**Background**

People recovering from a stroke practise opening and closing the hand at home, often with fingers too weak or stiff to move alone. Our table-top pump unit needs a soft pneumatic rehabilitation glove for the right hand, size L, that does this for them. The glove wears out before the pump and is bought again, so it must be cheap to make. We sew orthopaedic supports and mould small plastic parts. Our sewing heads cannot pass over hard parts, and assembly is by hand. We expect to sell 30,000 a year.

**Goals**

- Move thumb and fingers separately, at 30° a second in each joint.
- Close each joint of a limp hand by 50°, and open it 5° beyond straight.
- Carry 0.4 kg on each finger pad, 12 mm from the tip, all the way through closing.
- Go onto a stiff hand with one helper.
- Last a year of two half-hour sessions a day, at six cycles a minute.

**Constraints**

- Wrists of 160 to 210 mm girth.
- At most 25 mm above the skin over the open fingers, so that neighbouring objects do not catch.
- At most 200 g with its plug, without the long run of hose.
- No hard part against the skin.
- The pump stands about 1 m away. It gives +140 kPa to close and -60 kPa to open, with relief at 150 kPa, and 8 L/min of free air in all.
- Its socket has five spigots of 4.4 mm diameter at 9 mm pitch. It takes a plug body of 62 by 16 mm, keyed by corners of 8 mm radius on one long side and 4 mm on the other, and has a catch at each end.
- Pulling the plug must vent every digit. The wearer does this with the other hand.

The designer's answer:

## What the hand asks of the air

The middle finger is the worst case. Its pad load acts 88 mm from the knuckle, so 0.4 × 9.81 × 0.088 = 0.35 N m is needed in the open hand. The pump has five ports for five digits, so all joints of a digit share one line.

A year's use is 6 × 60 × 365 = 131,000 cycles. With 200 g to spend, valves and pumps stay off the hand.

## Pushing from the back of the finger

The palm side must stay free to hold things, so the actuator lies on the back. If it lengthens there while the finger cannot, the finger curls.

| Option | At the brief's limits | Result |
|---|---|---|
| Inflated cloth pouches | Close the hand, but go limp under vacuum and cannot pull it open | Rejected |
| One long bellows a finger | 90 mm unguided. Squirm pressure falls with length squared, so it is (90/22)² = 17 times worse than a 22 mm length | Rejected |
| Short bellows over each joint, held between clips | 16, 20 or 22 mm long | Chosen |

The diameter is squeezed from both sides. With 8.8 mm root bores and 1.5 mm of air under the folds:

- 13 mm folds give 13.1 N on a 23 mm lever, or 0.30 N m. That is too weak.
- 20 mm folds stand 25.5 mm over the skin. That is too high.
- 17 mm folds stand 22.5 mm over it and have a mean diameter of 12.9 mm, or 131 mm². They push with 18.3 N at 140 kPa.

The bellows' axis is 14 mm over the skin. I take the knuckle 11 mm under the lining and the other joints 7 mm under it.

| Joint | Lever | Closing, open hand | Opening at -60 kPa | Middle finger's load |
|---|---|---|---|---|
| Knuckle | 25 mm | 0.46 N m | 0.20 N m | 0.35 N m |
| Middle joint | 21 mm | 0.38 N m | 0.16 N m | 0.21 N m |
| Tip joint | 21 mm | 0.38 N m | 0.16 N m | 0.07 N m |

These are torques before the springs of folds and cloth. At 55° a knuckle bellows has stretched by 25 × 0.96 = 24 mm, more than its own length, so its spring takes a growing share. I estimate 0.38 N m left at 15° and 0.16 N m at 45°. The walls are therefore thin, 0.42 mm at the joint bellows, and the LDPE is a very soft kind, a polyethylene plastomer of 94 Shore A. The longer tip bellows have 0.52 and 0.58 mm against squirm.

## Keeping the folds in line

Nipples join the bellows in series inside the clips. Their pilots reach 10 mm into one end of a joint bellows and 3.5 mm into the other, and guide the roots of the folds. They leave 16 - 13.5 = 2.5 mm between them, which is also the stop when opening. Their upper edges meet first, 28.5 mm over a knuckle's joint: 2.5/28.5 rad = 5.0°.

The price is 21 neck welds a glove. Bellows and nipples are both polyethylene, so they weld.

## Where the thrust goes

A fork in each base and middle clip, or anchor, holds a nipple's waist lengthwise; at the fingertip the anchor's end wall holds the bellows' own waist. At relief pressure a base anchor takes 19.6 N toward the wrist, 11.5 mm above its plate. That tips it with 225 N mm, or 19 N on each of two studs 12 mm apart.

The studs pass through the cloth and are staked in a plate beneath. Screws would add 36 pieces a glove.

The base plate has a tail 11 mm behind the rear stud. If the stud's force bends all of it, that is 206 N mm. On the 9 mm of width beside the stud's head, a 1.5 mm plate would see 61 MPa, too much for ABS. At 2.4 mm it sees 24 MPa. The thrusts on a middle anchor largely cancel, so its plate stays at 1.5 mm. The tip plate is as thin, but takes the whole thrust: with studs 9 mm apart and a 4 mm tail it sees 225/9 × 4 = 100 N mm, or about 30 MPa. Neither figure covers fatigue. Base and tip plates have to be worked out for 131,000 cycles, with the notch at the countersinks, and thickened if they fall short.

The back of the glove must lengthen as the finger curls, so no tape can tie the anchors together. Silicone dots on the padded lining grip the skin instead. If they slip, the lining's knit pulls straight and locks. A strap through the thumb's web keeps the hand back from riding toward the wrist.

## Cloth first, hard parts second

The sewing heads set the build. Every seam of the backs and pockets, except those to the wrist flaps, is finished before anything hard goes on. The fingers' backs are cut in one length a joint, with cross seams under the anchors, where bonded plates bridge them. One band and one pocket pattern serve all three long fingers.

The pockets cover only the last 58 mm of a long finger's palm side, so a stiff finger has a short way to go in. The wrist opens fully on two flaps.

| Pieces | Material | Process and what it asks |
|---|---|---|
| Backs, flaps, strap, loops | 2 mm knit-and-foam fabric | Steel-rule die; butted seams need no allowance |
| Thumb tip back, sleeves | Same fabric | Flat blanks eased over a last |
| Binding, hook patches | 1 mm tape | Steel-rule die |
| Linings, 13 | 2 mm padded warp knit | Steel-rule die; knuckle lengths lie across the roll, where the knit gives more |
| Bellows, 13 | LDPE | Blow moulding; rounded crests and roots |
| Anchors, 13 and 5 at the tips | PP | Injection moulding on the side, with slides for the neck seats; the roof must spring |
| Nipples, 13 | HDPE | Injection moulding on the side, so that barbs and waist draw |
| Hose bushes, 5 | PP | Injection moulding along the axis |
| Plates, 18 | ABS | Two-plate injection moulds |
| Holder and plug, 5 pieces | ABS | Injection moulding, with draft |

## Five hoses to one plug

I buy silicone hose of 7 mm outside and 4 mm bore, in a firm grade. It is cut 1.2 m long and drawn with a short tail. On each inlet barb a bush leaves 0.95 mm for the 1.5 mm wall, so the hose cannot creep off.

A holder on the cuff grips the five in a flat row, 0.5 mm under their diameter, so a tug does not reach the fingers. Its screw heads sit 4.6 mm up in wells, away from the skin.

The plug seals on the spigots with O-rings of 4 × 1.5 mm. The gap is (6.8 - 4.4)/2 = 1.2 mm, a squeeze of a fifth. Air pushes the plug out with 5 × 15.2 mm² × 0.15 MPa = 11 N, so a latch at each end holds it.

For speed, the bellows sweep 20 cm³/s, or 2.9 L/min of free air. Filling about 100 cm³ of hoses and folds to 140 kPa in 1.8 s adds 4.6 L/min.

## Assembly and repair

1. Sew the backs, then loops and sleeves, then tack on the holder base.
2. Bring the plates in through the pockets, stake the anchors with pulse-heated tips that leave the ABS cool, and bond the linings.
3. Weld each string of bellows aside and snap it in sideways. Fit hose and bush.
4. Close the holder from below, through holes in the cloth, and then sew on the wrist flaps.
5. Fit the plug, test each line for leaks, and hook on the strap.

A string can be snapped out again. The staked anchors stay for the glove's life.

## Check against the brief

| Target | Verdict |
|---|---|
| Separate digits | Met: five lines |
| 30°/s on 8 L/min | To be tested: about 7.5 L/min needed from vented lines, a small margin |
| Close 50° | To be tested on a limp hand. The linings have slack for 54° or more, as 14 mm stays unbonded at each joint; at the tip joints, where the plates are 11.2 or 13.2 mm apart, the bond stops 1.4 or 0.4 mm short of each facing end |
| Open 5° | To be tested: the pilots meet at 5.0° at the knuckles, which leaves no margin |
| 0.4 kg through closing | Missed: carried to about 42° by estimate, as the springs use up the thrust |
| Helper can fit it | To be tested |
| One year's life | To be tested: the skin of the folds strains heavily at full curl, and that strain must first be worked out against the plastomer's fatigue data, as must the base and tip plates against that of ABS |
| Wrist 160 to 210 mm | To be tested: about 64 mm of hook for 50 mm of change |
| 25 mm over the fingers | Met: 22.5 mm, and 23.4 mm beside the thicker base plates, or 24.4 mm there if the lining is not squeezed at all |
| 200 g | 160 g by estimate; to be weighed |
| No hard part on the skin | Met on the digits: linings stand 1 mm or more past the plates. Open at the holder: its four 6.5 mm driver holes bare a ring of ABS behind 2 mm of soft cloth, and need a cloth cover |
| Pump socket | Pitch (9 mm), key (62 by 16 mm, corners of 8 and 4 mm) and spigots (O-rings for 4.4 mm) met; latch fit and one-handed release to be tested |
| Vents when unplugged | Met: no valve in the glove |
| Cheap to make | Not costed; the 21 welds and the hand staking are likely to weigh most |

The weakest point is squirm in mid-stroke, where a fold root has just left its pilot. I estimate that it starts at about 147 kPa, above the working pressure but just under the relief setting. Thicker walls would help, but would take still more of the closing force. Samples must settle that balance first.

To carry the pad load to 50°, the joint bellows, at knuckles and middle joints alike, need wider folds, within the 25 mm height and the pump's 8 L/min, and walls and pilots worked out anew so that they neither squirm at 150 kPa nor cost the 5° of opening. The glove cannot be released until samples with them carry 0.4 kg all the way. The model still has the 17 mm folds, with the walls and pilots described above.

design.py (build123d, millimetres) builds the pieces and their assembly, and ends with product, the parts list, where each made piece names the folder of its shop programs. Its other words: bodies: what moves as one, the first standing still; joins: how the copies of a body hold; joints: a tree, each at 0 in the pose drawn; order: each copy with the way it comes from, and how far; show: about six seconds of the product at work; stands: false if it is held, hung or bolted down; mounted: what a wall, door or bench holds; slings: cloth or cord fast to two bodies; yearly: how many are made in a year; spec: the ratings, loads, sizes and flows of such a product; drives: what moves each axis; tools: tool points with their payload. Part 1 of 2:

FILE: design.py
"""Soft pneumatic finger rehabilitation glove, right hand, size L, as it is worn on the raised, open hand."""

import math
from functools import cache
from itertools import accumulate, pairwise

from build123d import *


CUFF_Z = 100  # the cuff's edge over the plug's mouth
FAR = 100  # outlines run out to here, clear of the glove
DRAFT, SLIGHT_DRAFT = 1, 0.6
FOOT_R = 0.4  # in the inside corners of mouldings

# Cloth: four-way stretch knit on open-cell foam; 4 N lengthen a strip of 25 by half
# Panels are butted and stitched across the whole seam, as on a wet suit, so they need no allowance. The digits are sewn before any hard part goes on.
CLOTH = 2
TAPE = 1  # binding and hook tape

# The last: faces round the hand, each as a point (x, y, z over the cuff's edge), its roll and its pitch.
# A finger's point is its knuckle.
FACES = {
    "radial": ((-39, 20, 0), -90, -5),
    "index": ((-27, 2.5, 125), -14, 1.5),
    "middle": ((3, 0, 131), 5, 0),
    "ring": ((30.5, 6.3, 122), 21, -3.5),
    "little": ((52.5, 18, 121), 34, -7),
    "ulnar": ((24, 20, 0), 90, -18),
    "palm": ((0, 46, 0), 180, 0),
}
ROUNDS = {"radial": 14, "index": 24, "middle": 24, "ring": 24, "little": 12, "ulnar": 16, "palm": 16}  # toward the next face
BACK = ("radial", "index", "middle", "ring", "little", "ulnar")
CUFF_TOP, HAND_TOP, KNUCKLE_TOP = 80, 120, 160  # how far the last reaches for each kind of panel

# One length a joint, joined in series inside the anchors by nipples whose pilots guide the folds
AXIS_H = 10  # their axis over the cloth
FOLD_D = 17
FOLD_R, THICK_FOLD_R = (0.7, 0.3), (0.73, 0.29)  # crest and root, on the outside; the thickest wall has a fuller crest, so that its inside is no notch
END_ROOT_R = 0.2  # where an end fold flexes on its neck or waist
# Length, count, wall and radii; the longer ones are thicker, against squirm
JOINT_FOLDS, LONG_FOLDS, SHORT_FOLDS = (16, 8, 0.42, FOLD_R), (22, 11, 0.58, THICK_FOLD_R), (20, 10, 0.52, FOLD_R)
ROOT_BORE, NECK_BORE, MOUTH_BORE = 8.8, 8.9, 8.3  # inside the folds, over a nipple's barb, and behind it
NECK_D = 10  # the room for a neck in its anchor
KNOB_D, KNOB_L, KNOB_R = 9.6, 3, 0.8  # the closed end: a knob beyond a waist
PIVOT = 11  # each hinge lies in the cloth, this far under the folds' axis; in use the wearer's joint is the hinge, 21 to 25 under it

# Anchors: clips that open toward the little finger. The roof's lip holds the string sideways, and a fork holds it lengthwise
ANCHOR_L, TIP_L, ANCHOR_W, ANCHOR_WALL, WINDOW_R, NOSE_R = 18, 8, 13, 1.5, 1, 2.5
BARB, JAW = 0.7, 0.45  # by which the roof's lip, and the upper jaw at the tip, narrows the throat; the roof springs over a neck
FORK_T, FORK_PLAY = 1.6, 0.2
# Two studs of each go through punched holes, which place it, and are heat-staked flush in a plate under the cloth
STUD_D, STUD_PITCH, TIP_PITCH, STUD_HOLE, STUD_HEAD = 3, 12, 9, 3.2, 5
HEEL_L, HEEL_W, HEEL_T, TIP_STUDS_AT = 5, 12, 1.2, 1.7  # the tip anchor's foot under the last folds, and the middle of its studs
HEEL_R, SOLE_T = 1, 0.5  # the heel's root, and a sole under heel and foot that stiffens it and sinks into the foam
# Between its studs each plate is bonded to the cloth by hot-melt film, across the seam, so that neither holes nor stitches take the pull.
# A base anchor tips toward the wrist and a tip anchor onto the nail; the base anchor's plate reaches out that way
BASE_PLATE, MIDDLE_PLATE, TIP_PLATE = (17, 10, STUD_PITCH), (10, 10, STUD_PITCH), (9.5, 8.5, TIP_PITCH)  # behind and ahead of the studs' middle, and their pitch
BACKING_W, BACKING_T, BACKING_CORNER, BACKING_R, SQUEEZE = 14, 1.5, 6, 0.6, 0.5  # the last: how far a plate presses the foam
BASE_PLATE_T = 2.4  # thicker for its long tail; the studs' heads lie sunk in it
# The lining is bonded over the plates, but for 14 mm at each joint: padded warp knit, with silicone dots that grip the skin
# It gives with 1.5 N until its yarns lie straight, and then bears 150 N: at 75 % across the roll (the knuckles' lengths), at 50 % along it (the others).
LINING_T, LINING_LAP = 2, 1.5  # its thickness, and how far it stands over the plates; it rises over the thicker base plate, but is drawn flat
FLANGE_D, FLANGE_T, FLANGE_R, BUSH_L = 14, 3, 1.3, 3.5
BUSH_BORE = 6.9  # squeezes the hose's wall by a quarter on the barb

# Inlet and joint nipples: a collar whose waist lies in the fork, and a barb over which a bellows' neck snaps and is then welded all round
COLLAR_T, WAIST_D, WAIST_L = 4.4, 7.6, 2
SHANK_L, SEAL_L, NECK_STEP, NECK_PRESS = 3, 2.8, 0.5, 0.08  # behind the barb, its land, the slope of the neck's step, and the interference
GUIDE_L, GUIDE_TIP_D = (10, 3.5), 7.8
NIPPLE_BORE = 5
NIPPLE_L, NIPPLE_D, NIPPLE_CREST, NIPPLE_MOUTH, NIPPLE_LAND = 9, 4.4, 5, 3.8, (5, 6)
AIR_D = 1.8
NECK_L = (ANCHOR_L - COLLAR_T) / 2
HOSE_STOP = COLLAR_T / 2 + FOOT_R  # from the middle of a nipple's waist to the foot of its barb

# Digits: sections of folds, spread in the digit's own face, and the cloth's length and width
LONG, SHORT = (JOINT_FOLDS, JOINT_FOLDS, LONG_FOLDS), (JOINT_FOLDS, SHORT_FOLDS)
SECTIONS = {"thumb": SHORT, "index": LONG, "middle": LONG, "ring": LONG, "little": SHORT}
SPREAD = {"index": -9, "middle": -2, "ring": -1, "little": 12.5}
REACH = {"index": 125, "middle": 129, "ring": 126, "little": 96}
WIDTH = {"thumb": 28, "index": 25, "middle": 25, "ring": 25, "little": 22}
FINGERS, LONG_FINGERS = tuple(SPREAD), ("index", "middle", "ring")
BACK_FLAT, SLEEVE_FLAT, UPRIGHT_EDGE = 4.5, 1, 0.5  # half the flat top of the thumb's back and of a sleeve, and the straight edge at the seam
POCKET, LITTLE_POCKET = (58, 21, 16), (50, 18.5, 13.5)  # on the palm side: mouth to tip, and depth at both
LOOP_L, TAPER_L = 17, 18  # the pocket's first length, and the length over which it narrows
SLIT_L, SLIT_W = 15, 4  # between loop and sleeve
LAPPET_W = 12  # of orange cloth under the fingers' base anchors
THUMB_INLET, THUMB_SPREAD, THUMB_PITCH, THUMB_ROLL = (-48, 26, 63), -26, 30, -70
THUMB_FOOT, THUMB_SEAM = -22, FLANGE_T + ANCHOR_L / 2  # along the thumb: inside the hand, and where black meets orange
THUMB_CAMBER, THUMB_SLOPE, THUMB_DEPTH = 11, 10, 22
THUMB_SHOULDER = WIDTH["thumb"] / 2 - BACK_FLAT
THUMB_MITRE = ((0, -3), (-14, -17), (0, -17))  # the corner cut off its band: along and over the sleeve's seam
THUMB_POCKET = ((0, 14, 15.5), (18, 15.5, 11), (33, 14.5, 7))  # along, half width, depth: 69 round inside at the joint, 57 at the nail

# Outlines on the back of the hand: x, z and, for a round corner, its radius
KNUCKLE_SEAM = ((-40, 95), (10, 103), (62, 97))
WEBS = (  # foot below the seam, bottom of the crotch, its radius
    ((-11, 90), (-13.2, 145), 3.4),
    ((16, 90), (16.3, 140.5), 1.2),
    ((37, 90), (42, 129), 2),
)
CROTCH_L = 8  # each notch runs on past the knuckle bands
RADIAL_EDGE = ((-37, 90), (-38.5, 120), (-41.5, 146))
ULNAR_EDGE = ((51.5, 90), (57, 104), (66.5, 140))
CUFF_X, CUFF_H, BACK_X = 50, 40, 47  # on the little finger's side: the cuff's corner, and the end of the zigzag seam
EAR = ((42.5, 86, 3), (50, 86, 7), (56, 100))
HAND_BACK = ((-70, 0), (CUFF_X, 0), (CUFF_X, CUFF_H), (33, 46), *EAR, (BACK_X, 110), (-38, 110), (-38, 95), (-70, 84))
BINDING_H, BINDING_SEAM = 7, 5
INNER_FLAP = ((-70, 0), (10, 0, 8), (14, 34, 12), (-22, 52, 30), (-32, 70, 6), (-70, 70))
OUTER_FLAP = ((60, 0), (0, 0, 40), (-36, 20, 20), (-70, 20), (-70, 46), (-20, 46), (CUFF_X, CUFF_H), (60, CUFF_H))
TONGUE, TONGUE_X = ((17, 21, 9), (70, -3), (70, 50), (17, 45, 9)), -10  # its end (y, z) on the thumb's side of this x

# Strap: where its patch lies on the back of the hand (point, roll, turn); each bend as the run before it, angle, radius and skew
STRAP_ON = ((-33.7, -1.3, 46), -26, 17.5)
STRAP_BENDS = ((54, 120, 9, 0), (9, 30, 14, 24), (57, 26, 20, 36))
STRAP_W = 17
BACK_TAB = ((14, 13, 80), (-21, 12, 11))  # along, half width, radius
PALM_TAB, PALM_PATCH_AT = ((18, 11, 30), (37, 11, 10)), 18
PAD_W, PAD_ON_BACK = 20, 4
PAD_MOUTH = ((-PAD_ON_BACK, PAD_W / 2, 2), (-6, 0, 4), (-1, -4, 4), (-1, -PAD_W / 2))
PAD_ON_PALM = 38
PATCH_L, PATCH_W, PATCH_R = 27, 14, 3
FLAP_PATCH, FLAP_PATCH_END = ((-70, 24), (4, 24, 3), (4, 41, 3), (-70, 41)), 22  # runs round the tongue to this y: wrists of 160 to 210

# Seams
THREAD_D, STITCH, STITCH_SHOWS = 0.5, 2.4, 0.7
SEAM_IN, BOX_IN, ZIGZAG_W = 2, 1, 3
ZIGZAG_FROM = 20  # degrees down the thumb's shoulder

# Holder
HOLDER_L, HOLDER_W, HOLDER_END_R = 76, 37, 16.5
HOLDER_H, BASE_H, BASE_R, COVER_R = 17, 13, 2, 1.8
PLATEAU_IN, PLATEAU_H, PLATEAU_SLOPE = 2.1, 0.4, 40  # the cover's raised middle
HOLDER_ON = (-89, 18.5, -3.5)  # along and across the ring finger's face, and its turn there
HOLDER_WALL, FLOOR_R = 1.6, 0.8
LIP_T, LIP_H, PLAY = 1, 3, 0.15  # the cover's lip
RIB_T, RIBS = 1.2, ((-12, 38), (8, 48))  # y and length
GRIP, CRADLE = 0.5, 1.8  # a channel is so much under the hose, and the base's ribs end so far under its axis
NOTCH_L, NOTCH_ANGLE, ROW_TAPER = 12, 88, 0.8  # the ports, open up to the rim
SCREWS = ((-24, -11), (24, -11), (-9.5, 10), (19, 7))  # beside the row, and between the finger hoses, which push the cover's front up
SCREW_SEAT, DRIVER_HOLE_D = 6.4, 6.5  # the driver passes through the cloth
WELL_D, CLEARANCE_D, BASE_BOSS_D, COVER_BOSS_D, PILOT_D, PILOT_L, LEAD_IN = 5, 2.4, 7.6, 4.6, 1.7, 7, 0.4
SCREW_D, SCREW_L, HEAD_D, HEAD_H = 2.2, 8, 4.2, 1.8  # pan-head screw for plastics, 2.2 x 8
SEW_HOLE_D, TACK_L, TACKS = 1.6, 4, ((-13, -7), (7, -7), (-13, 3), (7, 13))  # four bar tacks, clear of ribs and bosses

# Hoses: over the hand two bends (the runs from the inlet and from the port, and their radius); in the holder the port, the corner and its radius
HOSE_D, HOSE_H = 7, 8.5
HOSE_BORE, HOSE_SHORE = 4, 70  # the firm grade of silicone, which bears the relief pressure
HOSE_WAYS = {
    "thumb": ((12, 41, 20), (-38.5, 2.5), 1, 20),
    "index": ((12, 14, 40), (-25, 19), -6, 25),
    "middle": ((6, 11, 50), (-4.5, 23), -2, 30),
    "ring": ((4, 10, 40), (15.5, 21), -7, 30),
    "little": ((5, 14, 20), (33.5, 10), -7, 21),
}
OVERRUN = 3  # of a channel past the holder's walls
TAIL = 98.9  # from the holder to the plug; the product's hoses are cut 1.2 m long
FAN_FROM, FAN, FAN_R = 50, (42, 21), 50  # before the plug's ports the row spreads to their pitch: where it bends, and the radius

# Plug: round corners on one long side and tighter ones on the other key it to the pump unit
PLUG_W, PLUG_T, PLUG_WALL, KEY_R = 62, 16, 1.6, (8, 4)
SHROUD_L, PORT_PITCH = 13.4, 9
GLAND_L, GLAND_BORE, GLAND_R = 14, 6.7, 0.6  # each squeezes its hose by a quarter on the barb, and grips it beyond
PORT_D, PORT_L, SOCKET_D, SOCKET_L = 9.6, 6, 4.6, 4.4
RING_BORE, RING_CORD, RING_SEAT_D, RING_SEAT_L = 4, 1.5, 6.8, 2  # O-ring 4 x 1.5, squeezed by a fifth on the pump's spigot of 4.4
FACE_T, FACE_RIM, FACE_WALL, FACE_PLAY = 1.6, 5, 1.15, 0.3  # the face keeps core and O-rings in, against 16 N of air
PLUG_SCREWS, FACE_BOSS_D = ((-26, 0), (26, 0)), 6
LATCH_W, LATCH_T, LATCH_GAP, LATCH_L, LATCH_ROOT = 9, 1.8, 1.2, 21, 2.4
HOOK_AT, HOOK_H, HOOK_RAMP, HOOK_LAND = 12, 0.8, 4, 0.5
LATCH_R = 0.55  # all round its root
STOP_W, STOP_T, STOP_TOP = 6, 2.4, 5.5  # a lug on the shell's shoulder stops it 0.3 after the hook is free

ON_BASE = (Align.CENTER, Align.CENTER, Align.MIN)


def upright(place):
    """A plane with X up and Z toward the back of the hand, moved to that place."""
    return Plane(place * Plane((0, 0, 0), x_dir=(0, 0, 1), z_dir=(0, -1, 0)).location)


def facet(name, out=0):
    """A face of the last: X toward the fingers, Z outward."""
    point, roll, pitch = FACES[name]
    return upright(Pos(*point) * Rot(0, 0, roll) * Rot(-pitch, 0, 0)).offset(out)


def anchors_along(name):
    """Where each anchor of a digit begins; the last is the tip's."""
    return list(accumulate((ANCHOR_L + length for length, *_ in SECTIONS[name]), initial=FLANGE_T))


def joints_along(name):
    """The middle of each section of folds."""
    return [start + ANCHOR_L + length / 2 for start, (length, *_) in zip(anchors_along(name), SECTIONS[name])]


def plates_along(name):
    """The middle of each anchor's pair of studs."""
    *starts, tip = anchors_along(name)
    return [*(start + ANCHOR_L / 2 for start in starts), tip + TIP_STUDS_AT]


def plate_sizes(name):
    return [BASE_PLATE, *[MIDDLE_PLATE] * (len(SECTIONS[name]) - 1), TIP_PLATE]


def studs_along(name):
    return [middle + way * pitch / 2 for middle, (*_, pitch) in zip(plates_along(name), plate_sizes(name)) for way in (-1, 1)]


def seams_along(name):
    """The cross seams of a digit's back; the band on each side has a stud of the anchor above."""
    return plates_along(name)[1:-1]


def digit(name):
    """A digit's frame: on the cloth under its inlet, X toward the tip, Y toward the thumb, Z outward."""
    if name == "thumb":
        return upright(Pos(*THUMB_INLET) * Rot(0, THUMB_SPREAD, 0) * Rot(-THUMB_PITCH, 0, 0) * Rot(0, 0, THUMB_ROLL)).location
    return facet(name).location * Rot(0, 0, -SPREAD[name]) * Pos(-joints_along(name)[0], 0, 0)


def across(name, along):
    """The plane square to a digit, looking toward its tip."""
    return Plane(digit(name) * Plane.YZ.offset(along).location)


# ---------------------------------------------------------------- panels of the hand

def last(top, lift=None):
    """The form on which the glove is sewn, with sharp corners; "lift" moves faces outward."""
    with BuildPart() as form:
        with Locations((0, 0, -CLOTH)):
            Box(2 * FAR, 2 * FAR, top + CLOTH, align=ON_BASE)
        for name in FACES:
            split(bisect_by=facet(name, (lift or {}).get(name, 0)), keep=Keep.BOTTOM)
    return form.part


def rounded_last(names, top, lift=None):
    """The last, rounded between the faces of these names."""
    out = {name: (lift or {}).get(name, 0) for name in FACES}
    with BuildPart() as form:
        add(last(top, lift))
        for a, b in pairwise(names):
            corner = min(form.edges(), key=lambda e: sum(abs(facet(n, out[n]).to_local_coords(e.center()).Z) for n in (a, b)))
            fillet(corner, ROUNDS[a] + max(out[a], out[b]))
    return form.part


def skin(names, top, lift=None):
    """The last's faces of these names and the rounds between them."""
    faces = rounded_last(names, top, lift).faces()
    flats = [f for f in faces.filter_by(GeomType.PLANE) if any(f.normal_at().get_angle(facet(n).z_dir) < 0.1 for n in names)]
    return flats + faces.filter_by(GeomType.CYLINDER)


def panel(faces, keep=(), drop=(), thick=CLOTH):
    """Cloth that lies inside these faces, where they are within all of "keep" and outside all of "drop"."""
    for tool in keep:
        faces = [part for f in faces for part in (f & tool or Compound([])).faces()]
    for tool in drop:
        faces = [part for f in faces for part in (f - tool).faces()]
    with BuildPart() as cloth:
        add(Solid.thicken(Shell(faces), -thick))
    return cloth.part


def pattern(corners, plane):
    """A polygon; a third number rounds that corner."""
    points, radii = [corner[:2] for corner in corners], [sum(corner[2:]) for corner in corners]
    with BuildSketch(plane) as shape:
        with BuildLine():
            if any(radii):
                FilletPolyline(points, radius=radii, close=True)
            else:
                Polyline(points, close=True)
        make_face()
    return shape.sketch


def through(sketch):
    with BuildPart() as prism:
        extrude(sketch, amount=FAR, both=True)
    return prism.part


def outline(corners, plane=Plane.XZ):
    return through(pattern(corners, plane))


def behind(plane):
    return Solid.make_box(4 * FAR, 4 * FAR, 2 * FAR, Plane(plane.location * Pos(-2 * FAR, -2 * FAR, -2 * FAR)))


@cache
def beyond_seam():
    left, _, right = KNUCKLE_SEAM
    with BuildSketch(Plane.XZ) as shape:
        with BuildLine():
            ThreePointArc(*KNUCKLE_SEAM)
            Polyline(right, (FAR, right[1]), (FAR, 2 * FAR), (-FAR, 2 * FAR), (-FAR, left[1]), left)
        make_face()
    return through(shape.sketch)


def palm_side(name):
    """All beyond the seam at which a flap takes over from that side of the back."""
    return behind(Plane.XZ.offset(ROUNDS[name] - FACES["palm"][0][1]))


def crotch_plan(foot, bottom, radius):
    way = (Vector(*bottom) - Vector(*foot)).normalized()
    with BuildSketch() as notch:
        SlotCenterPoint(Vector(*bottom) + way * CROTCH_L / 2, Vector(*bottom), 2 * radius)
    return notch.sketch


def crotch(*web):
    return through(Plane.XZ * crotch_plan(*web))


def stud_holes(name):
    with BuildPart() as punches:
        with BuildSketch(Plane(digit(name))):
            with Locations(*((along, 0) for along in studs_along(name))):
                Circle(STUD_HOLE / 2)
        extrude(amount=2 * CLOTH, both=True)
    return punches.part


def lappet(name):
    """Carries the orange cloth back under a base anchor that stands on the zigzag seam."""
    width = WIDTH[name] if name == "little" else LAPPET_W  # the outermost runs on to the edge
    with BuildPart() as zone:
        with BuildSketch(Plane(digit(name))):
            with Locations((0, LAPPET_W / 2)):
                RectangleRounded(FLANGE_T + ANCHOR_L, width, PATCH_R, align=(Align.MIN, Align.MAX))
        extrude(amount=2 * CLOTH, both=True)
    return zone.part


@cache
def orange_side():
    return beyond_seam() + [lappet(name) for name in ("index", "ring", "little")]


def driver_holes():
    with BuildPart() as punches:
        with BuildSketch(Plane(holder_place())):
            with Locations(*SCREWS):
                Circle(DRIVER_HOLE_D / 2)
        extrude(amount=-HOLDER_H)
    return punches.part


def thumb_form():
    """The thumb's share of the last."""
    with BuildPart() as form:
        with BuildSketch(across("thumb", THUMB_FOOT)):
            profile = Rectangle(WIDTH["thumb"], THUMB_DEPTH, align=(Align.CENTER, Align.MAX))
            fillet(profile.vertices().group_by(Axis.Y)[-1], THUMB_SHOULDER)
        extrude(amount=FAR)
    return form.part


def thumb_panel(keep, drop=()):
    frame = Plane(digit("thumb"))
    faces = [f for f in thumb_form().faces() if abs(f.normal_at().dot(frame.x_dir)) < 0.5 and f.normal_at().dot(frame.z_dir) > -0.5]
    return panel(faces, keep, [*drop, stud_holes("thumb"), rounded_last(("palm", "radial", "index"), HAND_TOP)])


def seam_place(name):
    """The plane of the seam between a digit's back and its sleeve; the thumb's starts at its cross seam."""
    if name == "thumb":
        return digit(name) * Pos(seams_along(name)[0], 0, 0) * Rot(0, -THUMB_SLOPE, 0) * Pos(0, 0, -THUMB_CAMBER)
    return digit(name) * Pos(0, 0, -CLOTH)


def make_hand_back():
    return panel(skin(BACK, HAND_TOP), [outline(HAND_BACK)], [orange_side(), thumb_form(), palm_side("ulnar"), driver_holes()])


def make_inner_flap():
    return panel(skin(("palm", "radial"), CUFF_TOP), [outline(INNER_FLAP), palm_side("palm")], [thumb_form()])


def make_outer_flap():
    """Lies over the inner flap and the hook patch."""
    thumb_side = behind(Plane.YZ.offset(TONGUE_X))
    root, tongue = palm_side("ulnar") - thumb_side, outline(TONGUE, Plane.YZ) & thumb_side
    faces = skin(("ulnar", "palm", "radial"), CUFF_TOP, dict.fromkeys(("palm", "radial"), TAPE + CLOTH))
    return panel(faces, [outline(OUTER_FLAP), root + tongue])


def make_flap_patch():
    """Hook tape under the outer flap, out to the end of its tongue."""
    faces = skin(("palm", "radial"), CUFF_TOP, dict.fromkeys(("palm", "radial"), TAPE))
    return panel(faces, [outline(FLAP_PATCH), behind(Plane.XZ.offset(-FLAP_PATCH_END))], thick=TAPE)


def make_binding():
    band = behind(Plane.XY.offset(BINDING_H)) - behind(Plane.XY)
    return panel(skin(BACK, CUFF_H, dict.fromkeys(FACES, TAPE)), [band], [palm_side("ulnar")], TAPE)


def make_thumb_root():
    return thumb_panel([behind(across("thumb", THUMB_SEAM))])


def make_thumb_band():
    end, side = (Plane(seam_place("thumb") * plane.location) for plane in (Plane.YZ, Plane.XZ))
    return thumb_panel([behind(end)], [behind(across("thumb", THUMB_SEAM)), outline(THUMB_MITRE, side)])


@cache
def make_knuckle_band(name):
    """The back of a finger from the zigzag seam to the middle of its second anchor."""
    lines = [RADIAL_EDGE, *(web[:2] for web in WEBS), ULNAR_EDGE]
    left, right = lines[FINGERS.index(name):][:2]
    between = outline([*left, (left[-1][0], 2 * FAR), (right[-1][0], 2 * FAR), *reversed(right)])
    keep = [orange_side(), between, behind(across(name, seams_along(name)[0]))]
    return panel(skin(BACK, KNUCKLE_TOP), keep, [stud_holes(name), *(crotch(*web) for web in WEBS)])


# ---------------------------------------------------------------- backs and sleeves of the digits

def arch(along, half, high, shoulder, wall=0, sink=0):
    """Half of a section of a digit's shell, less the wall: a flat top, an elliptical shoulder and an upright edge."""
    rise = min(shoulder, high - UPRIGHT_EDGE)
    with BuildSketch(Plane.YZ.offset(along)) as profile:
        with BuildLine():
            side = EllipticalCenterArc((half - shoulder, high - rise), shoulder - wall, rise - wall, start_angle=0, arc_size=90)
            Polyline(side @ 0, (half - wall, -sink), (0, -sink), (0, high - wall), side @ 1)
        make_face()
    return profile.sketch


def dome(rows, wall=0, sink=0):
    """A solid through rows (along, half width, height, shoulder), with a round tip."""
    with BuildPart() as body:
        loft([arch(*row, wall, sink) for row in rows], ruled=True)
        revolve(arch(*rows[-1], wall, sink), Axis((rows[-1][0], 0, 0), (0, 0, -1)), 90)
        mirror(about=Plane.XZ)
    return body.part


def make_shell(rows):
    """Cloth that is cut flat with ease, and keeps this shape by the seam round its edge."""
    with BuildPart() as shell:
        add(dome(rows))
        add(dome(rows, CLOTH, CLOTH), mode=Mode.SUBTRACT)
    return shell.part


def thumb_rows():
    """The thumb's back: at its cross seam, at its last joint, and where its tip begins."""
    slope = math.tan(math.radians(THUMB_SLOPE))
    return [(along, half, THUMB_CAMBER - along * slope, half - BACK_FLAT) for along, half, _ in THUMB_POCKET]


def make_thumb_tip_back():
    holes = Plane(seam_place("thumb")).to_local_coords(stud_holes("thumb"))
    with BuildPart() as back:
        add(make_shell(thumb_rows()))
        add(holes, mode=Mode.SUBTRACT)
    return back.part


def tip_centre(name):
    """Along a finger: where its round tip begins."""
    return REACH[name] - WIDTH[name] / 2


def make_back(name, start, end, closed=False):
    """A flat length of a finger's back."""
    with BuildPart() as back:
        with BuildSketch():
            with Locations((start, 0)):
                Rectangle(end - start, WIDTH[name], align=(Align.MIN, Align.CENTER))
            if closed:
                with Locations((end, 0)):
                    Circle(WIDTH[name] / 2)
            with Locations(*((along, 0) for along in studs_along(name))):
                Circle(STUD_HOLE / 2, mode=Mode.SUBTRACT)
        extrude(amount=CLOTH)
    return back.part


def make_finger_band():
    return make_back("middle", *seams_along("middle"))


def make_tip_back(name):
    return make_back(name, seams_along(name)[-1], tip_centre(name), closed=True)


def make_lining(name, joint):
    """A joint's length of lining, from plate to plate; at the digit's ends it runs round past the plate."""
    plates, half = plates_along(name), BACKING_W / 2 + LINING_LAP
    first, final = joint == 0, joint == len(SECTIONS[name]) - 1
    start = plates[joint] - first * (BASE_PLATE[0] + LINING_LAP - half)
    end = plates[joint + 1] + final * (TIP_PLATE[1] + LINING_LAP - half)
    with BuildPart() as lining:
        with BuildSketch():
            with Locations((start, 0)):
                Rectangle(end - start, 2 * half, align=(Align.MIN, Align.CENTER))
            if first or final:
                with Locations((start if first else end, 0)):
                    Circle(half)
        extrude(amount=LINING_T)
    return lining.part


def under_cloth(name, along=0, depth=0):
    """For plates and linings, whose Z points to the skin; depth is counted from the plates' upper face."""
    return digit(name) * Pos(along, 0, SQUEEZE - CLOTH - depth) * Rot(180, 0, 0)


def pocket(name):
    return LITTLE_POCKET if name == "little" else POCKET


def pocket_place(name):
    """A digit's palm side, Z toward the palm; a finger's is measured from where its tip begins."""
    return seam_place(name) * Pos(0 if name == "thumb" else tip_centre(name), 0, 0) * Rot(180, 0, 0)


def sleeve_rows(name):
    if name == "thumb":
        rows = THUMB_POCKET
    else:
        half, (length, deep, shallow) = WIDTH[name] / 2, pocket(name)
        rows = [(half - length + LOOP_L, half, deep), (-TAPER_L, half, deep), (0, half, shallow)]
    return [(along, half, depth, half - SLEEVE_FLAT) for along, half, depth in rows]


def make_sleeve(name):
    return make_shell(sleeve_rows(name))


def make_loop(name):
    """The open end of a finger's pocket, notched for the slit."""
    end, half, depth, _ = sleeve_rows(name)[0]
    with BuildPart() as form:
        with BuildSketch(Plane.YZ.offset(end)):
            with BuildLine():
                bow = ThreePointArc((half, depth - half), (0, depth), (-half, depth - half))
                Polyline(bow @ 0, (half, 0), (-half, 0), bow @ 1)
            make_face()
        extrude(amount=-LOOP_L)
    with BuildSketch() as slit:
        with Locations((end, 0)):
            Ellipse(SLIT_W, SLIT_L / 2 * WIDTH[name] / WIDTH["middle"])
    return panel([f for f in form.faces() if abs(f.normal_at().X) < 0.5 and f.normal_at().Z > -0.5], drop=[through(slit.sketch)])


# ---------------------------------------------------------------- strap

def strap_start():
    point, roll, turn = STRAP_ON
    return upright(Pos(*point) * Rot(0, 0, roll)).location * Rot(0, 0, turn)


def strap_bends():
    """For each bend the frames where it begins and ends, Y along its axis, and the frame of the run that follows."""
    run_on, bends = strap_start(), []
    for run, angle, radius, skew in STRAP_BENDS:
        begin = run_on * Pos(run, 0, 0) * Rot(0, 0, skew)
        slide = radius * math.radians(angle) * math.tan(math.radians(skew))
        end = begin * Pos(0, -slide, -radius) * Rot(0, angle, 0) * Pos(0, 0, radius)
        run_on = end * Rot(0, 0, -skew)
        bends.append((begin, end, run_on))
    return bends


def ribbon(width, out, count):
    """The faces of a band that follows the strap through its first bends, "out" above it."""
    faces, previous = [], None
    for (begin, end, _), (_, angle, radius, skew) in zip(strap_bends()[:count], STRAP_BENDS):
        half = width / 2 / math.cos(math.radians(skew))
        first, second = ([(place * Pos(0, y, out)).position for y in (half, -half)] for place in (begin, end))
        if previous:
            faces.append(Face(Wire.make_polygon([*previous, *reversed(first)])))
        line = Edge.make_line(*((begin * Pos(0, y, out)).position for y in (FAR, -FAR)))
        face = Face.revolve(line, angle, Axis((begin * Pos(0, 0, -radius)).position, Plane(begin).y_dir))
        for a, b, inside in zip(first, second, reversed(first)):
            normal = (b - a).cross(Plane(begin).z_dir + Plane(end).z_dir)
            face = face.split(Plane(a, z_dir=normal * normal.dot(inside - a)), Keep.TOP)
        faces.append(face)
        previous = second
    return faces


def band(width, out, count, on_back, on_palm):
    """Cloth from the back of the hand round the strap's first bends, with these corners at its two ends."""
    half, run = width / 2, STRAP_BENDS[0][0]
    slant = half * math.tan(math.radians(STRAP_BENDS[count - 1][3]))
    first = pattern([(run, half), *on_back, (run, -half)], Plane(strap_start()).offset(out)).face()
    final = pattern([(-slant, half), (slant, -half), *on_palm], Plane(strap_bends()[count - 1][2]).offset(out)).face()
    shell = Shell([first, *ribbon(width, out, count), final])
    outward = min(shell.faces(), key=lambda f: (f.center() - first.center()).length).normal_at().dot(first.normal_at()) > 0
    with BuildPart() as cloth:
        add(Solid.thicken(shell, -CLOTH if outward else CLOTH))
    return cloth.part


def both_sides(corners):
    return [*corners, *((x, -y, *radius) for x, y, *radius in reversed(corners))]


def make_strap():
    return band(STRAP_W, 0, 3, both_sides(BACK_TAB), both_sides(PALM_TAB)[::-1])


def make_pad(out):
    """One side of the sleeve that cushions the strap in the thumb's web; the outer side has a scalloped mouth."""
    mouth = PAD_MOUTH if out > 0 else both_sides([(-PAD_ON_BACK, PAD_W / 2)])
    return band(PAD_W, out, 2, [(STRAP_BENDS[0][0] + x, *rest) for x, *rest in mouth], both_sides([(PAD_ON_PALM, -PAD_W / 2)]))


def make_strap_patch():
    with BuildPart() as patch:
        with BuildSketch():
            RectangleRounded(PATCH_L, PATCH_W, PATCH_R)
        extrude(amount=TAPE)
    return patch.part


def patch_places():
    return strap_start(), strap_bends()[-1][2] * Pos(PALM_PATCH_AT, 0, 0)


# ---------------------------------------------------------------- seams

def thread(holes, shows=STITCH_SHOWS):
    """The lengths of thread that show between these needle holes."""
    return [Solid.make_cylinder(THREAD_D / 2, shows * (b - a).length, Plane(a, z_dir=b - a)) for a, b in pairwise(holes)]


def running(line):
    """The needle holes of a straight stitch."""
    count = round(line.length / STITCH)
    return [line @ (k / count) for k in range(count + 1)]


def zigzag(line, *aside):
    """The needle holes of a stitch that swings to both sides of a seam."""
    count = round(2 * line.length / STITCH)
    return [line @ (k / count) + Vector(*aside) * ZIGZAG_W / 2 * (-1) ** k for k in range(count + 1)]


def edge_lines(stations, z, closed=True):
    """Along both sides of a digit through stations (along, half width), and round its tip."""
    left, right = ([Vector(along, side * half, z) for along, half in stations] for side in (1, -1))
    tip = [ThreePointArc(left[-1], (sum(stations[-1]), 0, z), right[-1])] if closed else []
    return [Polyline(left), Polyline(right), *tip]


def top_stitches(lines):
    return [stitch for line in lines for stitch in thread(running(line))]


def overedge(stations):
    """Loops that bite into a digit's back above the seam, and into its pocket below."""
    return [stitch for line in edge_lines(stations, 0) for stitch in thread(zigzag(line, 0, 0, 1), 1)[::2]]


def blind_stitches(line):
    """Across a cross seam, inside the glove; the backing plate presses them into the foam."""
    holes = zigzag(line, 1, 0, 0)
    return thread([hole + Vector(0, 0, SQUEEZE + THREAD_D / 2) * (abs(hole.Y) < BACKING_W / 2 + STITCH / 2) for hole in holes])


def back_stitches(name, start, end, closed):
    """Along the edges of a length of a finger's back, and across the whole of its start."""
    half = WIDTH[name] / 2
    seam = Line((start, THREAD_D - half), (start, half - THREAD_D))
    return top_stitches(edge_lines([(start, half - SEAM_IN), (end, half - SEAM_IN)], CLOTH, closed)) + blind_stitches(seam)


def make_band_stitches():
    return Compound(back_stitches("middle", *seams_along("middle"), closed=False))


def make_tip_stitches(name):
    return Compound(back_stitches(name, seams_along(name)[-1], tip_centre(name), closed=True))


def make_pocket_stitches(name):
    """The seam round a finger's loop and sleeve, measured from where its tip begins."""
    half = WIDTH[name] / 2
    return Compound(overedge([(half - pocket(name)[0], half), (0, half)]))


def make_thumb_tip_stitches():
    """Across the whole of the thumb's cross seam."""
    half = arch(*thumb_rows()[0], CLOTH).edges()
    side = [edge for edge in half if edge.center().Y > 0 and edge.center().Z > 0]
    return Compound(blind_stitches(Wire([*side, *mirror(side, Plane.XZ).edges()])))


def make_thumb_pocket_stitches():
    """A cover stitch: a needle row on each side of the seam, and loops between them inside."""
    rows = thumb_rows()
    outside = [line for side in (1, -1) for line in edge_lines([row[:2] for row in rows], side * SEAM_IN / 2)]
    return Compound(top_stitches(outside) + overedge([(along, half - CLOTH) for along, half, *_ in rows]))


def make_pad_stitches():
    """The zigzag down the middle of the pad, on the palm side."""
    return Compound(thread(zigzag(Line((SEAM_IN, 0, CLOTH), (PAD_ON_PALM - SEAM_IN, 0, CLOTH)), 0, 1, 0)))


def make_box_stitch():
    return Compound(top_stitches([RectangleRounded(PATCH_L - 2 * BOX_IN, PATCH_W - 2 * BOX_IN, PATCH_R).wire()]))


def on_last(spots, sink=0):
    """Points (x, z) carried onto the back of the hand, or that far under it."""
    faces = Shell(skin(BACK, KNUCKLE_TOP))
    hits = [faces.find_intersection_points(Axis((p.X, -FAR, p.Y), (0, 1, 0)))[0] for p in spots]
    return [point - normal * sink for point, normal in hits]


def web_seam(name):
    """The blind zigzag that joins a knuckle band to the next: on the hand, and beyond the knuckle."""
    foot, bottom, radius = WEBS[FINGERS.index(name)]
    seam, hand = Line(foot, bottom), behind(across(name, joints_along(name)[0]))
    holes = on_last(zigzag(seam.trim(0, 1 - (radius + SEAM_IN) / seam.length), 1, 0), CLOTH)
    stitches = [s for s in thread(holes) if beyond_seam().is_inside(s.center())]
    return [[s for s in stitches if hand.is_inside(s.center()) == near] for near in (True, False)]


def make_knuckle_stitches():
    """The zigzags that join the orange bands to the back of the hand, between the anchors, and to each other."""
    stitches = thread(on_last(p for p in zigzag(ThreePointArc(*KNUCKLE_SEAM), 0, 1) if RADIAL_EDGE[0][0] < p.X < BACK_X))
    frames = [Plane(digit(name)) for name in FINGERS]
    stitches = [s for s in stitches if all(abs(frame.to_local_coords(s.center()).Y) > FLANGE_D / 2 for frame in frames)]
    return Compound(stitches + [s for name in LONG_FINGERS for s in web_seam(name)[0]])


def make_web_stitches(name):
    """A knuckle band's top stitching round its crotches and along its outer edge, and the end of its seam to the next band."""
    band = make_knuckle_band(name)
    lines = [crotch_plan(foot, bottom, radius + SEAM_IN).wire() for foot, bottom, radius in WEBS]
    lines += [Polyline([(x + way * SEAM_IN, z) for x, z in edge]) for edge, way in ((RADIAL_EDGE, 1), (ULNAR_EDGE, -1))]
    stitches = [s for line in lines for s in thread(on_last(running(line))) if band.distance_to(s.center()) < THREAD_D / 2]
    return Compound(stitches + (web_seam(name)[1] if name in LONG_FINGERS else []))


def make_cuff_stitches():
    """The row that holds the binding on."""
    cut = section(make_binding(), Plane.XY.offset(BINDING_SEAM))
    return Compound(top_stitches([max(Wire.combine([e for e in cut.edges() if e.length > 2 * TAPE]), key=lambda side: side.length)]))


def make_thumb_stitches():
    """The zigzag that joins the thumb's band to its root, on both sides of the anchor."""
    frame, stitches = digit("thumb"), []
    for side in (1, -1):
        edge = side * WIDTH["thumb"] / 2
        shoulder = CenterArc((edge - side * THUMB_SHOULDER, -THUMB_SHOULDER), THUMB_SHOULDER, 90 - side * ZIGZAG_FROM, side * (ZIGZAG_FROM - 90))
        count = round(2 * shoulder.length / STITCH)
        spots = [(THUMB_SEAM + ZIGZAG_W / 2 * (-1) ** k, shoulder @ (k / count)) for k in range(count + 1)]
        stitches += thread([(frame * Pos(along, p.X, p.Y)).position for along, p in spots])
    return Compound(stitches)


# ---------------------------------------------------------------- actuators

def fold_line(length, count, skin, radii, wall=0):
    """The folds' outline (radius, along) from shoulder to shoulder: the outside, or the inside at that wall."""
    crest_r, root_r = radii
    pitch = (length - 2 * crest_r) / (count - 1)
    crest, root = FOLD_D / 2 - crest_r, ROOT_BORE / 2 + skin + root_r
    lean = math.atan2(pitch / 2, crest - root) - math.asin((crest_r + root_r) / math.hypot(pitch / 2, crest - root))

    def turn(r, z, radius, before, after):
        return ThreePointArc((r + radius * math.sin(before), z - abs(radius) * math.cos(before)), (r + radius, z),
                             (r + radius * math.sin(after), z + abs(radius) * math.cos(after)))

    with BuildLine() as line:
        turns = []
        for k in range(count):
            z = crest_r + k * pitch
            if k > 0:
                turns.append(turn(root, z - pitch / 2, -root_r - wall, lean, lean))
            turns.append(turn(crest, z, crest_r - wall, lean if k > 0 else 0, lean if k < count - 1 else 0))
        for a, b in pairwise(turns):
            Line(a @ 1, b @ 0)
    return line.edges()


def bellows_form(folds, closed, inside=False, beyond=0):
    """A bellows' outside, or the air in it: an inlet neck, the folds, and an outlet neck or a knob. Open ends run on by "beyond"."""
    length, _, skin, (crest_r, _) = folds
    wall, crest, step = skin * inside, FOLD_D / 2 - crest_r, NECK_L - SHANK_L
    wide, narrow = (bore / 2 + skin - wall for bore in (NECK_BORE, MOUTH_BORE))
    neck = [(crest, -wall), (wide, -wall), (wide, step), (narrow, step + NECK_STEP), (narrow, NECK_L + beyond), (0, NECK_L + beyond)]
    waist, knob, end_r = WAIST_D / 2 - wall, KNOB_D / 2 - wall, END_ROOT_R + wall
    start, top = length + ANCHOR_WALL + wall, length + ANCHOR_WALL + KNOB_L - wall
    with BuildPart() as body:
        with BuildSketch(Plane.XZ):
            with BuildLine():
                add(fold_line(*folds, wall))
                inlet = FilletPolyline([(r, -z) for r, z in neck], radius=[end_r, 0, 0, 0])
                if closed:
                    end = FilletPolyline((crest, length - wall), (waist, length - wall), (waist, start), (knob, start), (knob, top), (0, top), radius=[end_r, 0, KNOB_R - wall, KNOB_R - wall])
                else:
                    end = FilletPolyline([(r, length + z) for r, z in neck], radius=[end_r, 0, 0, 0])
                Line(end @ 1, inlet @ 1)
            make_face()
        revolve(axis=Axis.Z)
    return body.part


def make_bellows(folds, closed):
    with BuildPart() as bellows:
        add(bellows_form(folds, closed))
        add(bellows_form(folds, closed, inside=True, beyond=1), mode=Mode.SUBTRACT)
    return bellows.part


def stud(staked):
    """From an anchor's sole through cloth and backing plate; as moulded it is longer by the volume of its head."""
    r, length, sink = STUD_D / 2, CLOTH - SQUEEZE + BACKING_T, (STUD_HEAD - STUD_D) / 2
    root = [(0, ANCHOR_WALL / 2), (r, ANCHOR_WALL / 2)]
    headed = turned([*root, (r, sink - length), (STUD_HEAD / 2, -length), (0, -length)])
    end = ANCHOR_WALL / 2 - headed.volume / (math.pi * r ** 2)
    return headed if staked else turned([*root, (r, end), (0, end)])


def clip_body(length, studs_at, pitch, staked, nose_r=0):
    """The outside of an anchor, about the bellows' axis (X), drafted both ways from its middle plane."""
    peg = stud(staked)
    with BuildPart() as body:
        with BuildSketch(Plane.XZ):
            with Locations((0, -AXIS_H)):
                Rectangle(length, AXIS_H + ANCHOR_W / 2 + FORK_PLAY, align=Align.MIN)
            if nose_r:
                fillet(vertices().group_by(Axis.Y)[-1].sort_by(Axis.X)[-1], nose_r)
        extrude(amount=ANCHOR_W / 2, both=True, taper=SLIGHT_DRAFT)
        with BuildSketch(Plane.YZ):
            Circle(ANCHOR_W / 2)
            Rectangle(ANCHOR_W, AXIS_H, align=(Align.CENTER, Align.MAX))
        extrude(amount=length, mode=Mode.INTERSECT)
        with Locations((studs_at, 0, -AXIS_H)), GridLocations(pitch, 0, 2, 1):
            add(peg)
    return body.part


def clip_window(length, top, throat, throat_l):
    """The pocket that opens to the side under a roof of even wall, and the throat (low, high) through the end walls."""
    side = Plane.XZ.offset(ANCHOR_W / 2)
    with BuildPart() as window:
        with BuildSketch(side):
            with Locations((ANCHOR_WALL, ANCHOR_WALL - AXIS_H)):
                Rectangle(length - 2 * ANCHOR_WALL, AXIS_H - ANCHOR_WALL + top, align=Align.MIN)
            fillet(vertices().group_by(Axis.Y)[0], WINDOW_R)
            fillet(vertices().group_by(Axis.Y)[-1], FOOT_R)
        extrude(amount=-(ANCHOR_W + NECK_D) / 2, taper=SLIGHT_DRAFT)
        with BuildSketch(Plane.YZ):
            Rectangle(ANCHOR_W, ANCHOR_W, align=Align.MIN)
            Circle(NECK_D / 2, mode=Mode.SUBTRACT)
        extrude(amount=length, mode=Mode.SUBTRACT)
        with BuildSketch(side):
            with Locations((-ANCHOR_WALL, throat[0])):
                Rectangle(throat_l + 2 * ANCHOR_WALL, throat[1] - throat[0], align=Align.MIN)
        extrude(amount=-ANCHOR_W / 2, taper=SLIGHT_DRAFT)
    return window.part


def anchor_window():
    lip, slot = NECK_D / 2 - BARB, WAIST_D + FORK_PLAY
    with BuildPart() as window:
        add(clip_window(ANCHOR_L, lip, (-NECK_D / 2 - FORK_PLAY, lip), ANCHOR_L))
        with BuildSketch(Plane.XZ.offset(ANCHOR_W / 2)):
            with Locations((ANCHOR_L / 2, 0)):
                Rectangle(FORK_T, 2 * AXIS_H)
        extrude(amount=-ANCHOR_W, taper=-SLIGHT_DRAFT, mode=Mode.SUBTRACT)
        with BuildSketch(Plane.YZ.offset(ANCHOR_L / 2)):
            Circle(slot / 2)
            half = slot / 2 + ANCHOR_W / 2 * math.tan(math.radians(SLIGHT_DRAFT))
            Polygon((0, -slot / 2), (0, slot / 2), (-ANCHOR_W / 2, half), (-ANCHOR_W / 2, -half), align=None)
        extrude(amount=WAIST_L / 2, both=True)
    return window.part


def tip_window():
    return clip_window(TIP_L, NECK_D / 2, (-WAIST_D / 2 - FORK_PLAY, WAIST_D / 2 - JAW), ANCHOR_WALL)


def seat(d, start, length):
    """A seat along X that widens from its start."""
    with BuildPart() as bore:
        with BuildSketch(Plane.YZ.offset(start)):
            Circle(d / 2)
        extrude(amount=length, taper=-SLIGHT_DRAFT)
    return bore.part


def neck_seats(length):
    return [seat(NECK_D, (ANCHOR_L + way * FORK_T) / 2, way * length) for way in (1, -1)]


def waist_seat(length):
    return seat(WAIST_D + FORK_PLAY, 2 * ANCHOR_WALL, -length)


def make_anchor(staked=True):
    with BuildPart() as anchor:
        add(clip_body(ANCHOR_L, ANCHOR_L / 2, STUD_PITCH, staked))
        add([anchor_window(), *neck_seats(ANCHOR_L)], mode=Mode.SUBTRACT)
    return anchor.part


def make_tip_anchor(staked=True):
    with BuildPart() as anchor:
        add(clip_body(TIP_L, TIP_STUDS_AT, TIP_PITCH, staked, NOSE_R))
        with BuildSketch(Plane.XZ):
            with Locations((-HEEL_L, -AXIS_H - SOLE_T)):
                Rectangle(HEEL_L + TIP_L, SOLE_T + HEEL_T, align=Align.MIN)
            with Locations((0, -AXIS_H)):
                Rectangle(ANCHOR_WALL, AXIS_H / 2, align=Align.MIN)
            fillet(vertices().sort_by_distance((0, HEEL_T - AXIS_H))[0], HEEL_R)
        extrude(amount=HEEL_W / 2, both=True, taper=SLIGHT_DRAFT)
        add([tip_window(), waist_seat(TIP_L)], mode=Mode.SUBTRACT)
    return anchor.part


def make_backing_plate(rear, front, pitch, thick=BACKING_T):
    """Rounded and countersunk on the side of the lining."""
    with BuildPart() as plate:
        with BuildSketch():
            with Locations(((front - rear) / 2, 0)):
                RectangleRounded(rear + front, BACKING_W, BACKING_CORNER)
        extrude(amount=thick, taper=DRAFT)
        fillet(plate.edges().group_by(Axis.Z)[-1], BACKING_R)
        if thick > BACKING_T:
            with BuildSketch(Plane.XY.offset(BACKING_T)):
                with GridLocations(pitch, 0, 2, 1):
                    Circle(STUD_HEAD / 2)
            extrude(amount=thick - BACKING_T, taper=-DRAFT, mode=Mode.SUBTRACT)
        with Locations((0, 0, BACKING_T)), GridLocations(pitch, 0, 2, 1):
            CounterSinkHole(STUD_HOLE / 2, STUD_HEAD / 2, counter_sink_angle=90)
    return plate.part


def make_base_plate():
    return make_backing_plate(*BASE_PLATE, BASE_PLATE_T)


def make_bush():
    """Slides over the hose into the base anchor, and locks the hose on its barb."""
    bore = passage(BUSH_BORE, FLANGE_T + BUSH_L, -FLANGE_T - BUSH_L)
    with BuildPart() as bush:
        Cylinder(FLANGE_D / 2, FLANGE_T, align=ON_BASE)
        fillet(bush.edges().filter_by(GeomType.CIRCLE), FLANGE_R)
        with BuildSketch(Plane.XY.offset(FLANGE_T)):
            Circle(NECK_D / 2)
        extrude(amount=BUSH_L, taper=SLIGHT_DRAFT)
        add(bore, mode=Mode.SUBTRACT)
    return bush.part


def turned(points):
    with BuildPart() as part:
        with BuildSketch(Plane.XZ):
            with BuildLine():
                Polyline(points, close=True)
            make_face()
        revolve(axis=Axis.Z)
    return part.part


def collar(way):
    """Half outline (radius, along) from the waist out to a face of the collar."""
    return [(d / 2, way * length / 2) for d, length in ((WAIST_D, WAIST_L), (NECK_D, WAIST_L), (NECK_D, COLLAR_T))]


def spigot(way, guide):
    """Half outline of the end that goes into a bellows, from the waist: shank, barb, and the pilot that reaches into the folds."""
    shank, land = MOUTH_BORE + NECK_PRESS, NECK_BORE + NECK_PRESS
    line = [(shank, 0), (shank, SHANK_L), (land, SHANK_L), (land, SHANK_L + SEAL_L), (MOUTH_BORE, NECK_L),
            (GUIDE_TIP_D, NECK_L + guide - LEAD_IN), (GUIDE_TIP_D - 2 * LEAD_IN, NECK_L + guide), (0, NECK_L + guide)]
    return collar(way) + [(d / 2, way * (COLLAR_T / 2 + z)) for d, z in line]


def barb(start, way):
    """Half outline of a hose nipple, from its foot to its mouth."""
    step, ramp = NIPPLE_LAND
    line = [(NIPPLE_D, 0), (NIPPLE_D, step), (NIPPLE_CREST, step), (NIPPLE_CREST, ramp), (NIPPLE_MOUTH, NIPPLE_L), (0, NIPPLE_L)]
    return [(d / 2, start + way * z) for d, z in line]


def passage(d, start, length):
    """A bore along Z that widens from its start."""
    with BuildPart() as bore:
        with BuildSketch(Plane.XY.offset(start)):
            Circle(d / 2)
        extrude(amount=length, taper=-SLIGHT_DRAFT)
    return bore.part


def nipple_bores():
    return [passage(NIPPLE_BORE, -WAIST_L / 2, ANCHOR_L + GUIDE_L[0]), passage(AIR_D, -HOSE_STOP - NIPPLE_L, ANCHOR_L)]


def make_nipple():
    with BuildPart() as nipple:
        add(turned([*spigot(1, GUIDE_L[0]), *reversed(collar(-1) + barb(-HOSE_STOP, -1))]))
        add(nipple_bores(), mode=Mode.SUBTRACT)
    return nipple.part

def joint_bore():
    return passage(NIPPLE_BORE, -ANCHOR_L / 2 - GUIDE_L[1], 2 * ANCHOR_L)


def make_joint_nipple():
    """Joins two bellows; its long pilot points to the fingertip."""
    with BuildPart() as nipple:
        add(turned([*spigot(1, GUIDE_L[0]), *reversed(spigot(-1, GUIDE_L[1]))]))
        add(joint_bore(), mode=Mode.SUBTRACT)
    return nipple.part


def on_axis(name, along):
    """For round pieces, whose own axis is Z."""
    return digit(name) * Pos(along, 0, AXIS_H) * Rot(0, 90, 0)


# ---------------------------------------------------------------- holder and hoses

def holder_place():
    along, aside, turn = HOLDER_ON
    return facet("ring").location * Pos(along, aside, 0) * Rot(0, 0, turn - 90)


def holder_plan(inset, z):
    """Straight at the rear, round at the ends, bowed toward the fingers."""
    x, y = HOLDER_L / 2 - HOLDER_END_R, HOLDER_END_R - HOLDER_W / 2
    rise = HOLDER_W - 2 * HOLDER_END_R
    bow = (x * x + rise * rise) / (2 * rise)
    r, top = HOLDER_END_R - inset, HOLDER_W / 2 - inset
    joint = (x + r * x / bow, y + r * (bow - rise) / bow)
    with BuildSketch(Plane.XY.offset(z)) as plan:
        with BuildLine():
            Line((-x, -top), (x, -top))
            ThreePointArc((x, -top), (x + r, y), joint)
            ThreePointArc(joint, (0, top), (-joint[0], joint[1]))
            ThreePointArc((-joint[0], joint[1]), (-x - r, y), (-x, -top))
        make_face()
    return plan.sketch


def row(name, pitch=HOSE_D):
    """A hose's place in the flat row."""
    return (list(SECTIONS).index(name) - (len(SECTIONS) - 1) / 2) * pitch


def channel(name, before=OVERRUN, after=OVERRUN):
    """A hose's way through the holder, in the holder's frame."""
    _, port, corner_y, radius = HOSE_WAYS[name]
    port, corner = Vector(*port, HOSE_H), Vector(row(name), corner_y, HOSE_H)
    with BuildLine() as way:
        FilletPolyline(port + (port - corner).normalized() * before, corner, (row(name), -HOLDER_W / 2 - after, HOSE_H), radius=radius)
    return way.wire()


def swept(path, d, bore=0):
    with BuildPart() as tube:
        with BuildSketch(Plane(path @ 0, z_dir=path % 0)):
            Circle(d / 2)
            if bore:
                Circle(bore / 2, mode=Mode.SUBTRACT)
        sweep(path=path)
    return tube.part


def channels():
    return [swept(channel(name), HOSE_D - GRIP) for name in SECTIONS]


def holder_ribs(root, tip):
    with BuildPart() as ribs:
        with BuildSketch(Plane.XY.offset(root)):
            for y, length in RIBS:
                with Locations((0, y)):
                    Rectangle(length, RIB_T)
        extrude(amount=tip - root, taper=SLIGHT_DRAFT)
    return ribs.part


def wall_notches():
    """Open the hoses' ports up to the rim."""
    half, foot = len(SECTIONS) * HOSE_D / 2, HOSE_H - CRADLE
    with BuildPart() as notches:
        for name in SECTIONS:
            way = channel(name)
            with BuildSketch(Plane(way @ 0, x_dir=Vector(0, 0, 1).cross(way % 0), z_dir=way % 0)):
                Trapezoid(HOSE_D, BASE_H - HOSE_H, NOTCH_ANGLE, align=(Align.CENTER, Align.MAX), rotation=180)
            extrude(amount=NOTCH_L)
        side = [(half - ROW_TAPER, foot), (half - GRIP / 2, HOSE_H), (half + GRIP / 2, HOLDER_H)]
        extrude(pattern([*side, *((-x, z) for x, z in reversed(side))], Plane.XZ.offset(HOLDER_W / 2)), amount=OVERRUN, both=True)
    return notches.part


def level(part, z):
    """The largest flat face at that height."""
    return max((f for f in part.faces().filter_by(Plane.XY) if math.isclose(f.center().Z, z, abs_tol=0.01)), key=lambda f: f.area)


def feet(face):
    """The edges at which something stands on this face."""
    return [edge for wire in face.inner_wires() for edge in wire.edges()]


def screw_wells():
    with BuildPart() as wells:
        with BuildSketch():
            with Locations(*SCREWS):
                Circle(WELL_D / 2)
        extrude(amount=SCREW_SEAT, taper=DRAFT)
    return wells.part


def base_outside():
    with BuildPart() as tub:
        extrude(holder_plan(0, BASE_H), amount=-BASE_H, taper=DRAFT)
        fillet(tub.edges().group_by(Axis.Z)[0], BASE_R)
        add(screw_wells(), mode=Mode.SUBTRACT)
    return tub.part


def make_holder_base():
    with BuildPart() as base:
        add(base_outside())
        extrude(holder_plan(HOLDER_WALL, BASE_H), amount=HOLDER_WALL - BASE_H, taper=DRAFT, mode=Mode.SUBTRACT)
        fillet(level(base, HOLDER_WALL).outer_wire().edges(), FLOOR_R)
        add(holder_ribs(HOLDER_WALL, HOSE_H - CRADLE))
        with BuildSketch(Plane.XY.offset(HOLDER_WALL)):
            with Locations(*SCREWS):
                Circle(BASE_BOSS_D / 2)
        extrude(amount=SCREW_SEAT, taper=DRAFT)
        fillet(feet(level(base, HOLDER_WALL)), FOOT_R)
        add(screw_wells(), mode=Mode.SUBTRACT)
        with Locations(*((*at, SCREW_SEAT + HOLDER_WALL) for at in SCREWS)):
            Hole(CLEARANCE_D / 2)
        with Locations(*((*at, HOLDER_WALL) for at in TACKS)), GridLocations(TACK_L, 0, 2, 1):
            Hole(SEW_HOLE_D / 2)
        add([wall_notches(), *channels()], mode=Mode.SUBTRACT)
    return base.part


def cover_outside():
    with BuildPart() as cap:
        extrude(holder_plan(0, BASE_H), amount=HOLDER_H - PLATEAU_H - BASE_H, taper=DRAFT)
        fillet(cap.edges().group_by(Axis.Z)[-1], COVER_R)
        extrude(holder_plan(PLATEAU_IN, HOLDER_H - PLATEAU_H), amount=PLATEAU_H, taper=PLATEAU_SLOPE)
    return cap.part


def make_holder_cover():
    ceiling, boss_z, lip, lip_z = HOLDER_H - HOLDER_WALL, SCREW_SEAT + HOLDER_WALL, HOLDER_WALL + PLAY, BASE_H - LIP_H
    pilot = passage(PILOT_D, boss_z + PILOT_L, -PILOT_L)
    with BuildPart() as cover:
        add(cover_outside())
        extrude(holder_plan(lip, BASE_H), amount=-LIP_H, taper=DRAFT)
        extrude(holder_plan(lip + LIP_T, lip_z), amount=ceiling - lip_z, taper=DRAFT, mode=Mode.SUBTRACT)
        fillet(level(cover, ceiling).edges(), FLOOR_R)
        add(holder_ribs(ceiling, lip_z))
        with BuildSketch(Plane.XY.offset(ceiling)):
            with Locations(*SCREWS):
                Circle(COVER_BOSS_D / 2)
        extrude(amount=boss_z - ceiling, taper=SLIGHT_DRAFT)
        fillet(feet(level(cover, ceiling)), FOOT_R)
        with Locations(*SCREWS):
            add(pilot, mode=Mode.SUBTRACT)
        with Locations(*(Pos(*at, boss_z) * Rot(180, 0, 0) for at in SCREWS)):
            CounterSinkHole(PILOT_D / 2, PILOT_D / 2 + LEAD_IN, PILOT_L / 2, 60)
        add(channels(), mode=Mode.SUBTRACT)
    return cover.part


def make_screw():
    with BuildPart() as screw:
        Cylinder(HEAD_D / 2, HEAD_H, align=ON_BASE)
        fillet(screw.edges().sort_by(Axis.Z)[-1], HEAD_H / 2)
        with BuildSketch():
            Circle(SCREW_D / 2)
        extrude(amount=-SCREW_L)
        chamfer(screw.edges().sort_by(Axis.Z)[0], 2 * LEAD_IN)
    return screw.part


def make_hose(name):
    """From the nipple in the base anchor, over the hand and through the holder, to the plug."""
    from_inlet, from_port, radius = HOSE_WAYS[name][0]
    on_nipple, corner = (on_axis(name, along).position for along in (plates_along(name)[0] - HOSE_STOP, -from_inlet))
    inside = channel(name, 0, TAIL - FAN_FROM).moved(holder_place())
    start, port = row(name), row(name, PORT_PITCH)
    fan = [(plug_place() * Pos(x, 0, z)).position for x, z in ((start, FAN_FROM), (start, FAN[0]), (port, FAN[1]), (port, 0))]
    with BuildLine() as way:
        FilletPolyline(on_nipple, corner, inside @ 0 - (inside % 0) * from_port, inside @ 0, radius=radius)
        add(inside)
        if port == start:
            Line(fan[0], fan[-1])
        else:
            FilletPolyline(fan, radius=FAN_R)
    return swept(way.wire(), HOSE_D, HOSE_BORE)


# ---------------------------------------------------------------- plug

def plug_place():
    """On the top of the core's ports, where the hoses end; Z toward the glove."""
    return holder_place() * Pos(0, -HOLDER_W / 2 - TAIL, HOSE_H) * Rot(-90, 0, 0)


def ports():
    return GridLocations(PORT_PITCH, 0, len(SECTIONS), 1)


def port_bore():
    """From below: the O-ring's seat, the socket for the pump's spigot, and the air's way through the barb."""
    steps = [(0, 0), (RING_SEAT_D + LEAD_IN, 0), (RING_SEAT_D, LEAD_IN), (RING_SEAT_D, RING_SEAT_L), (SOCKET_D, RING_SEAT_L), (SOCKET_D, SOCKET_L), (0, SOCKET_L)]
    with BuildPart() as bore:
        add(turned([(d / 2, z - PORT_L) for d, z in steps]))
        add(passage(AIR_D, NIPPLE_L, -NIPPLE_L - PORT_L))
    return bore.part


def make_plug_core():
    nipple, bore = turned([*barb(0, 1), (0, -PLUG_WALL), (NIPPLE_D / 2, -PLUG_WALL)]), port_bore()
    with BuildPart() as core:
        with BuildSketch():
            with ports():
                Circle(PORT_D / 2)
        extrude(amount=-PORT_L)
        with BuildSketch(Plane.XZ):
            Rectangle(PLUG_W, 2 * PORT_L, align=(Align.CENTER, Align.MAX))
        extrude(amount=PLUG_T / 2, both=True, taper=SLIGHT_DRAFT, mode=Mode.INTERSECT)
        with ports():
            add(nipple)
            add(bore, mode=Mode.SUBTRACT)
    return core.part
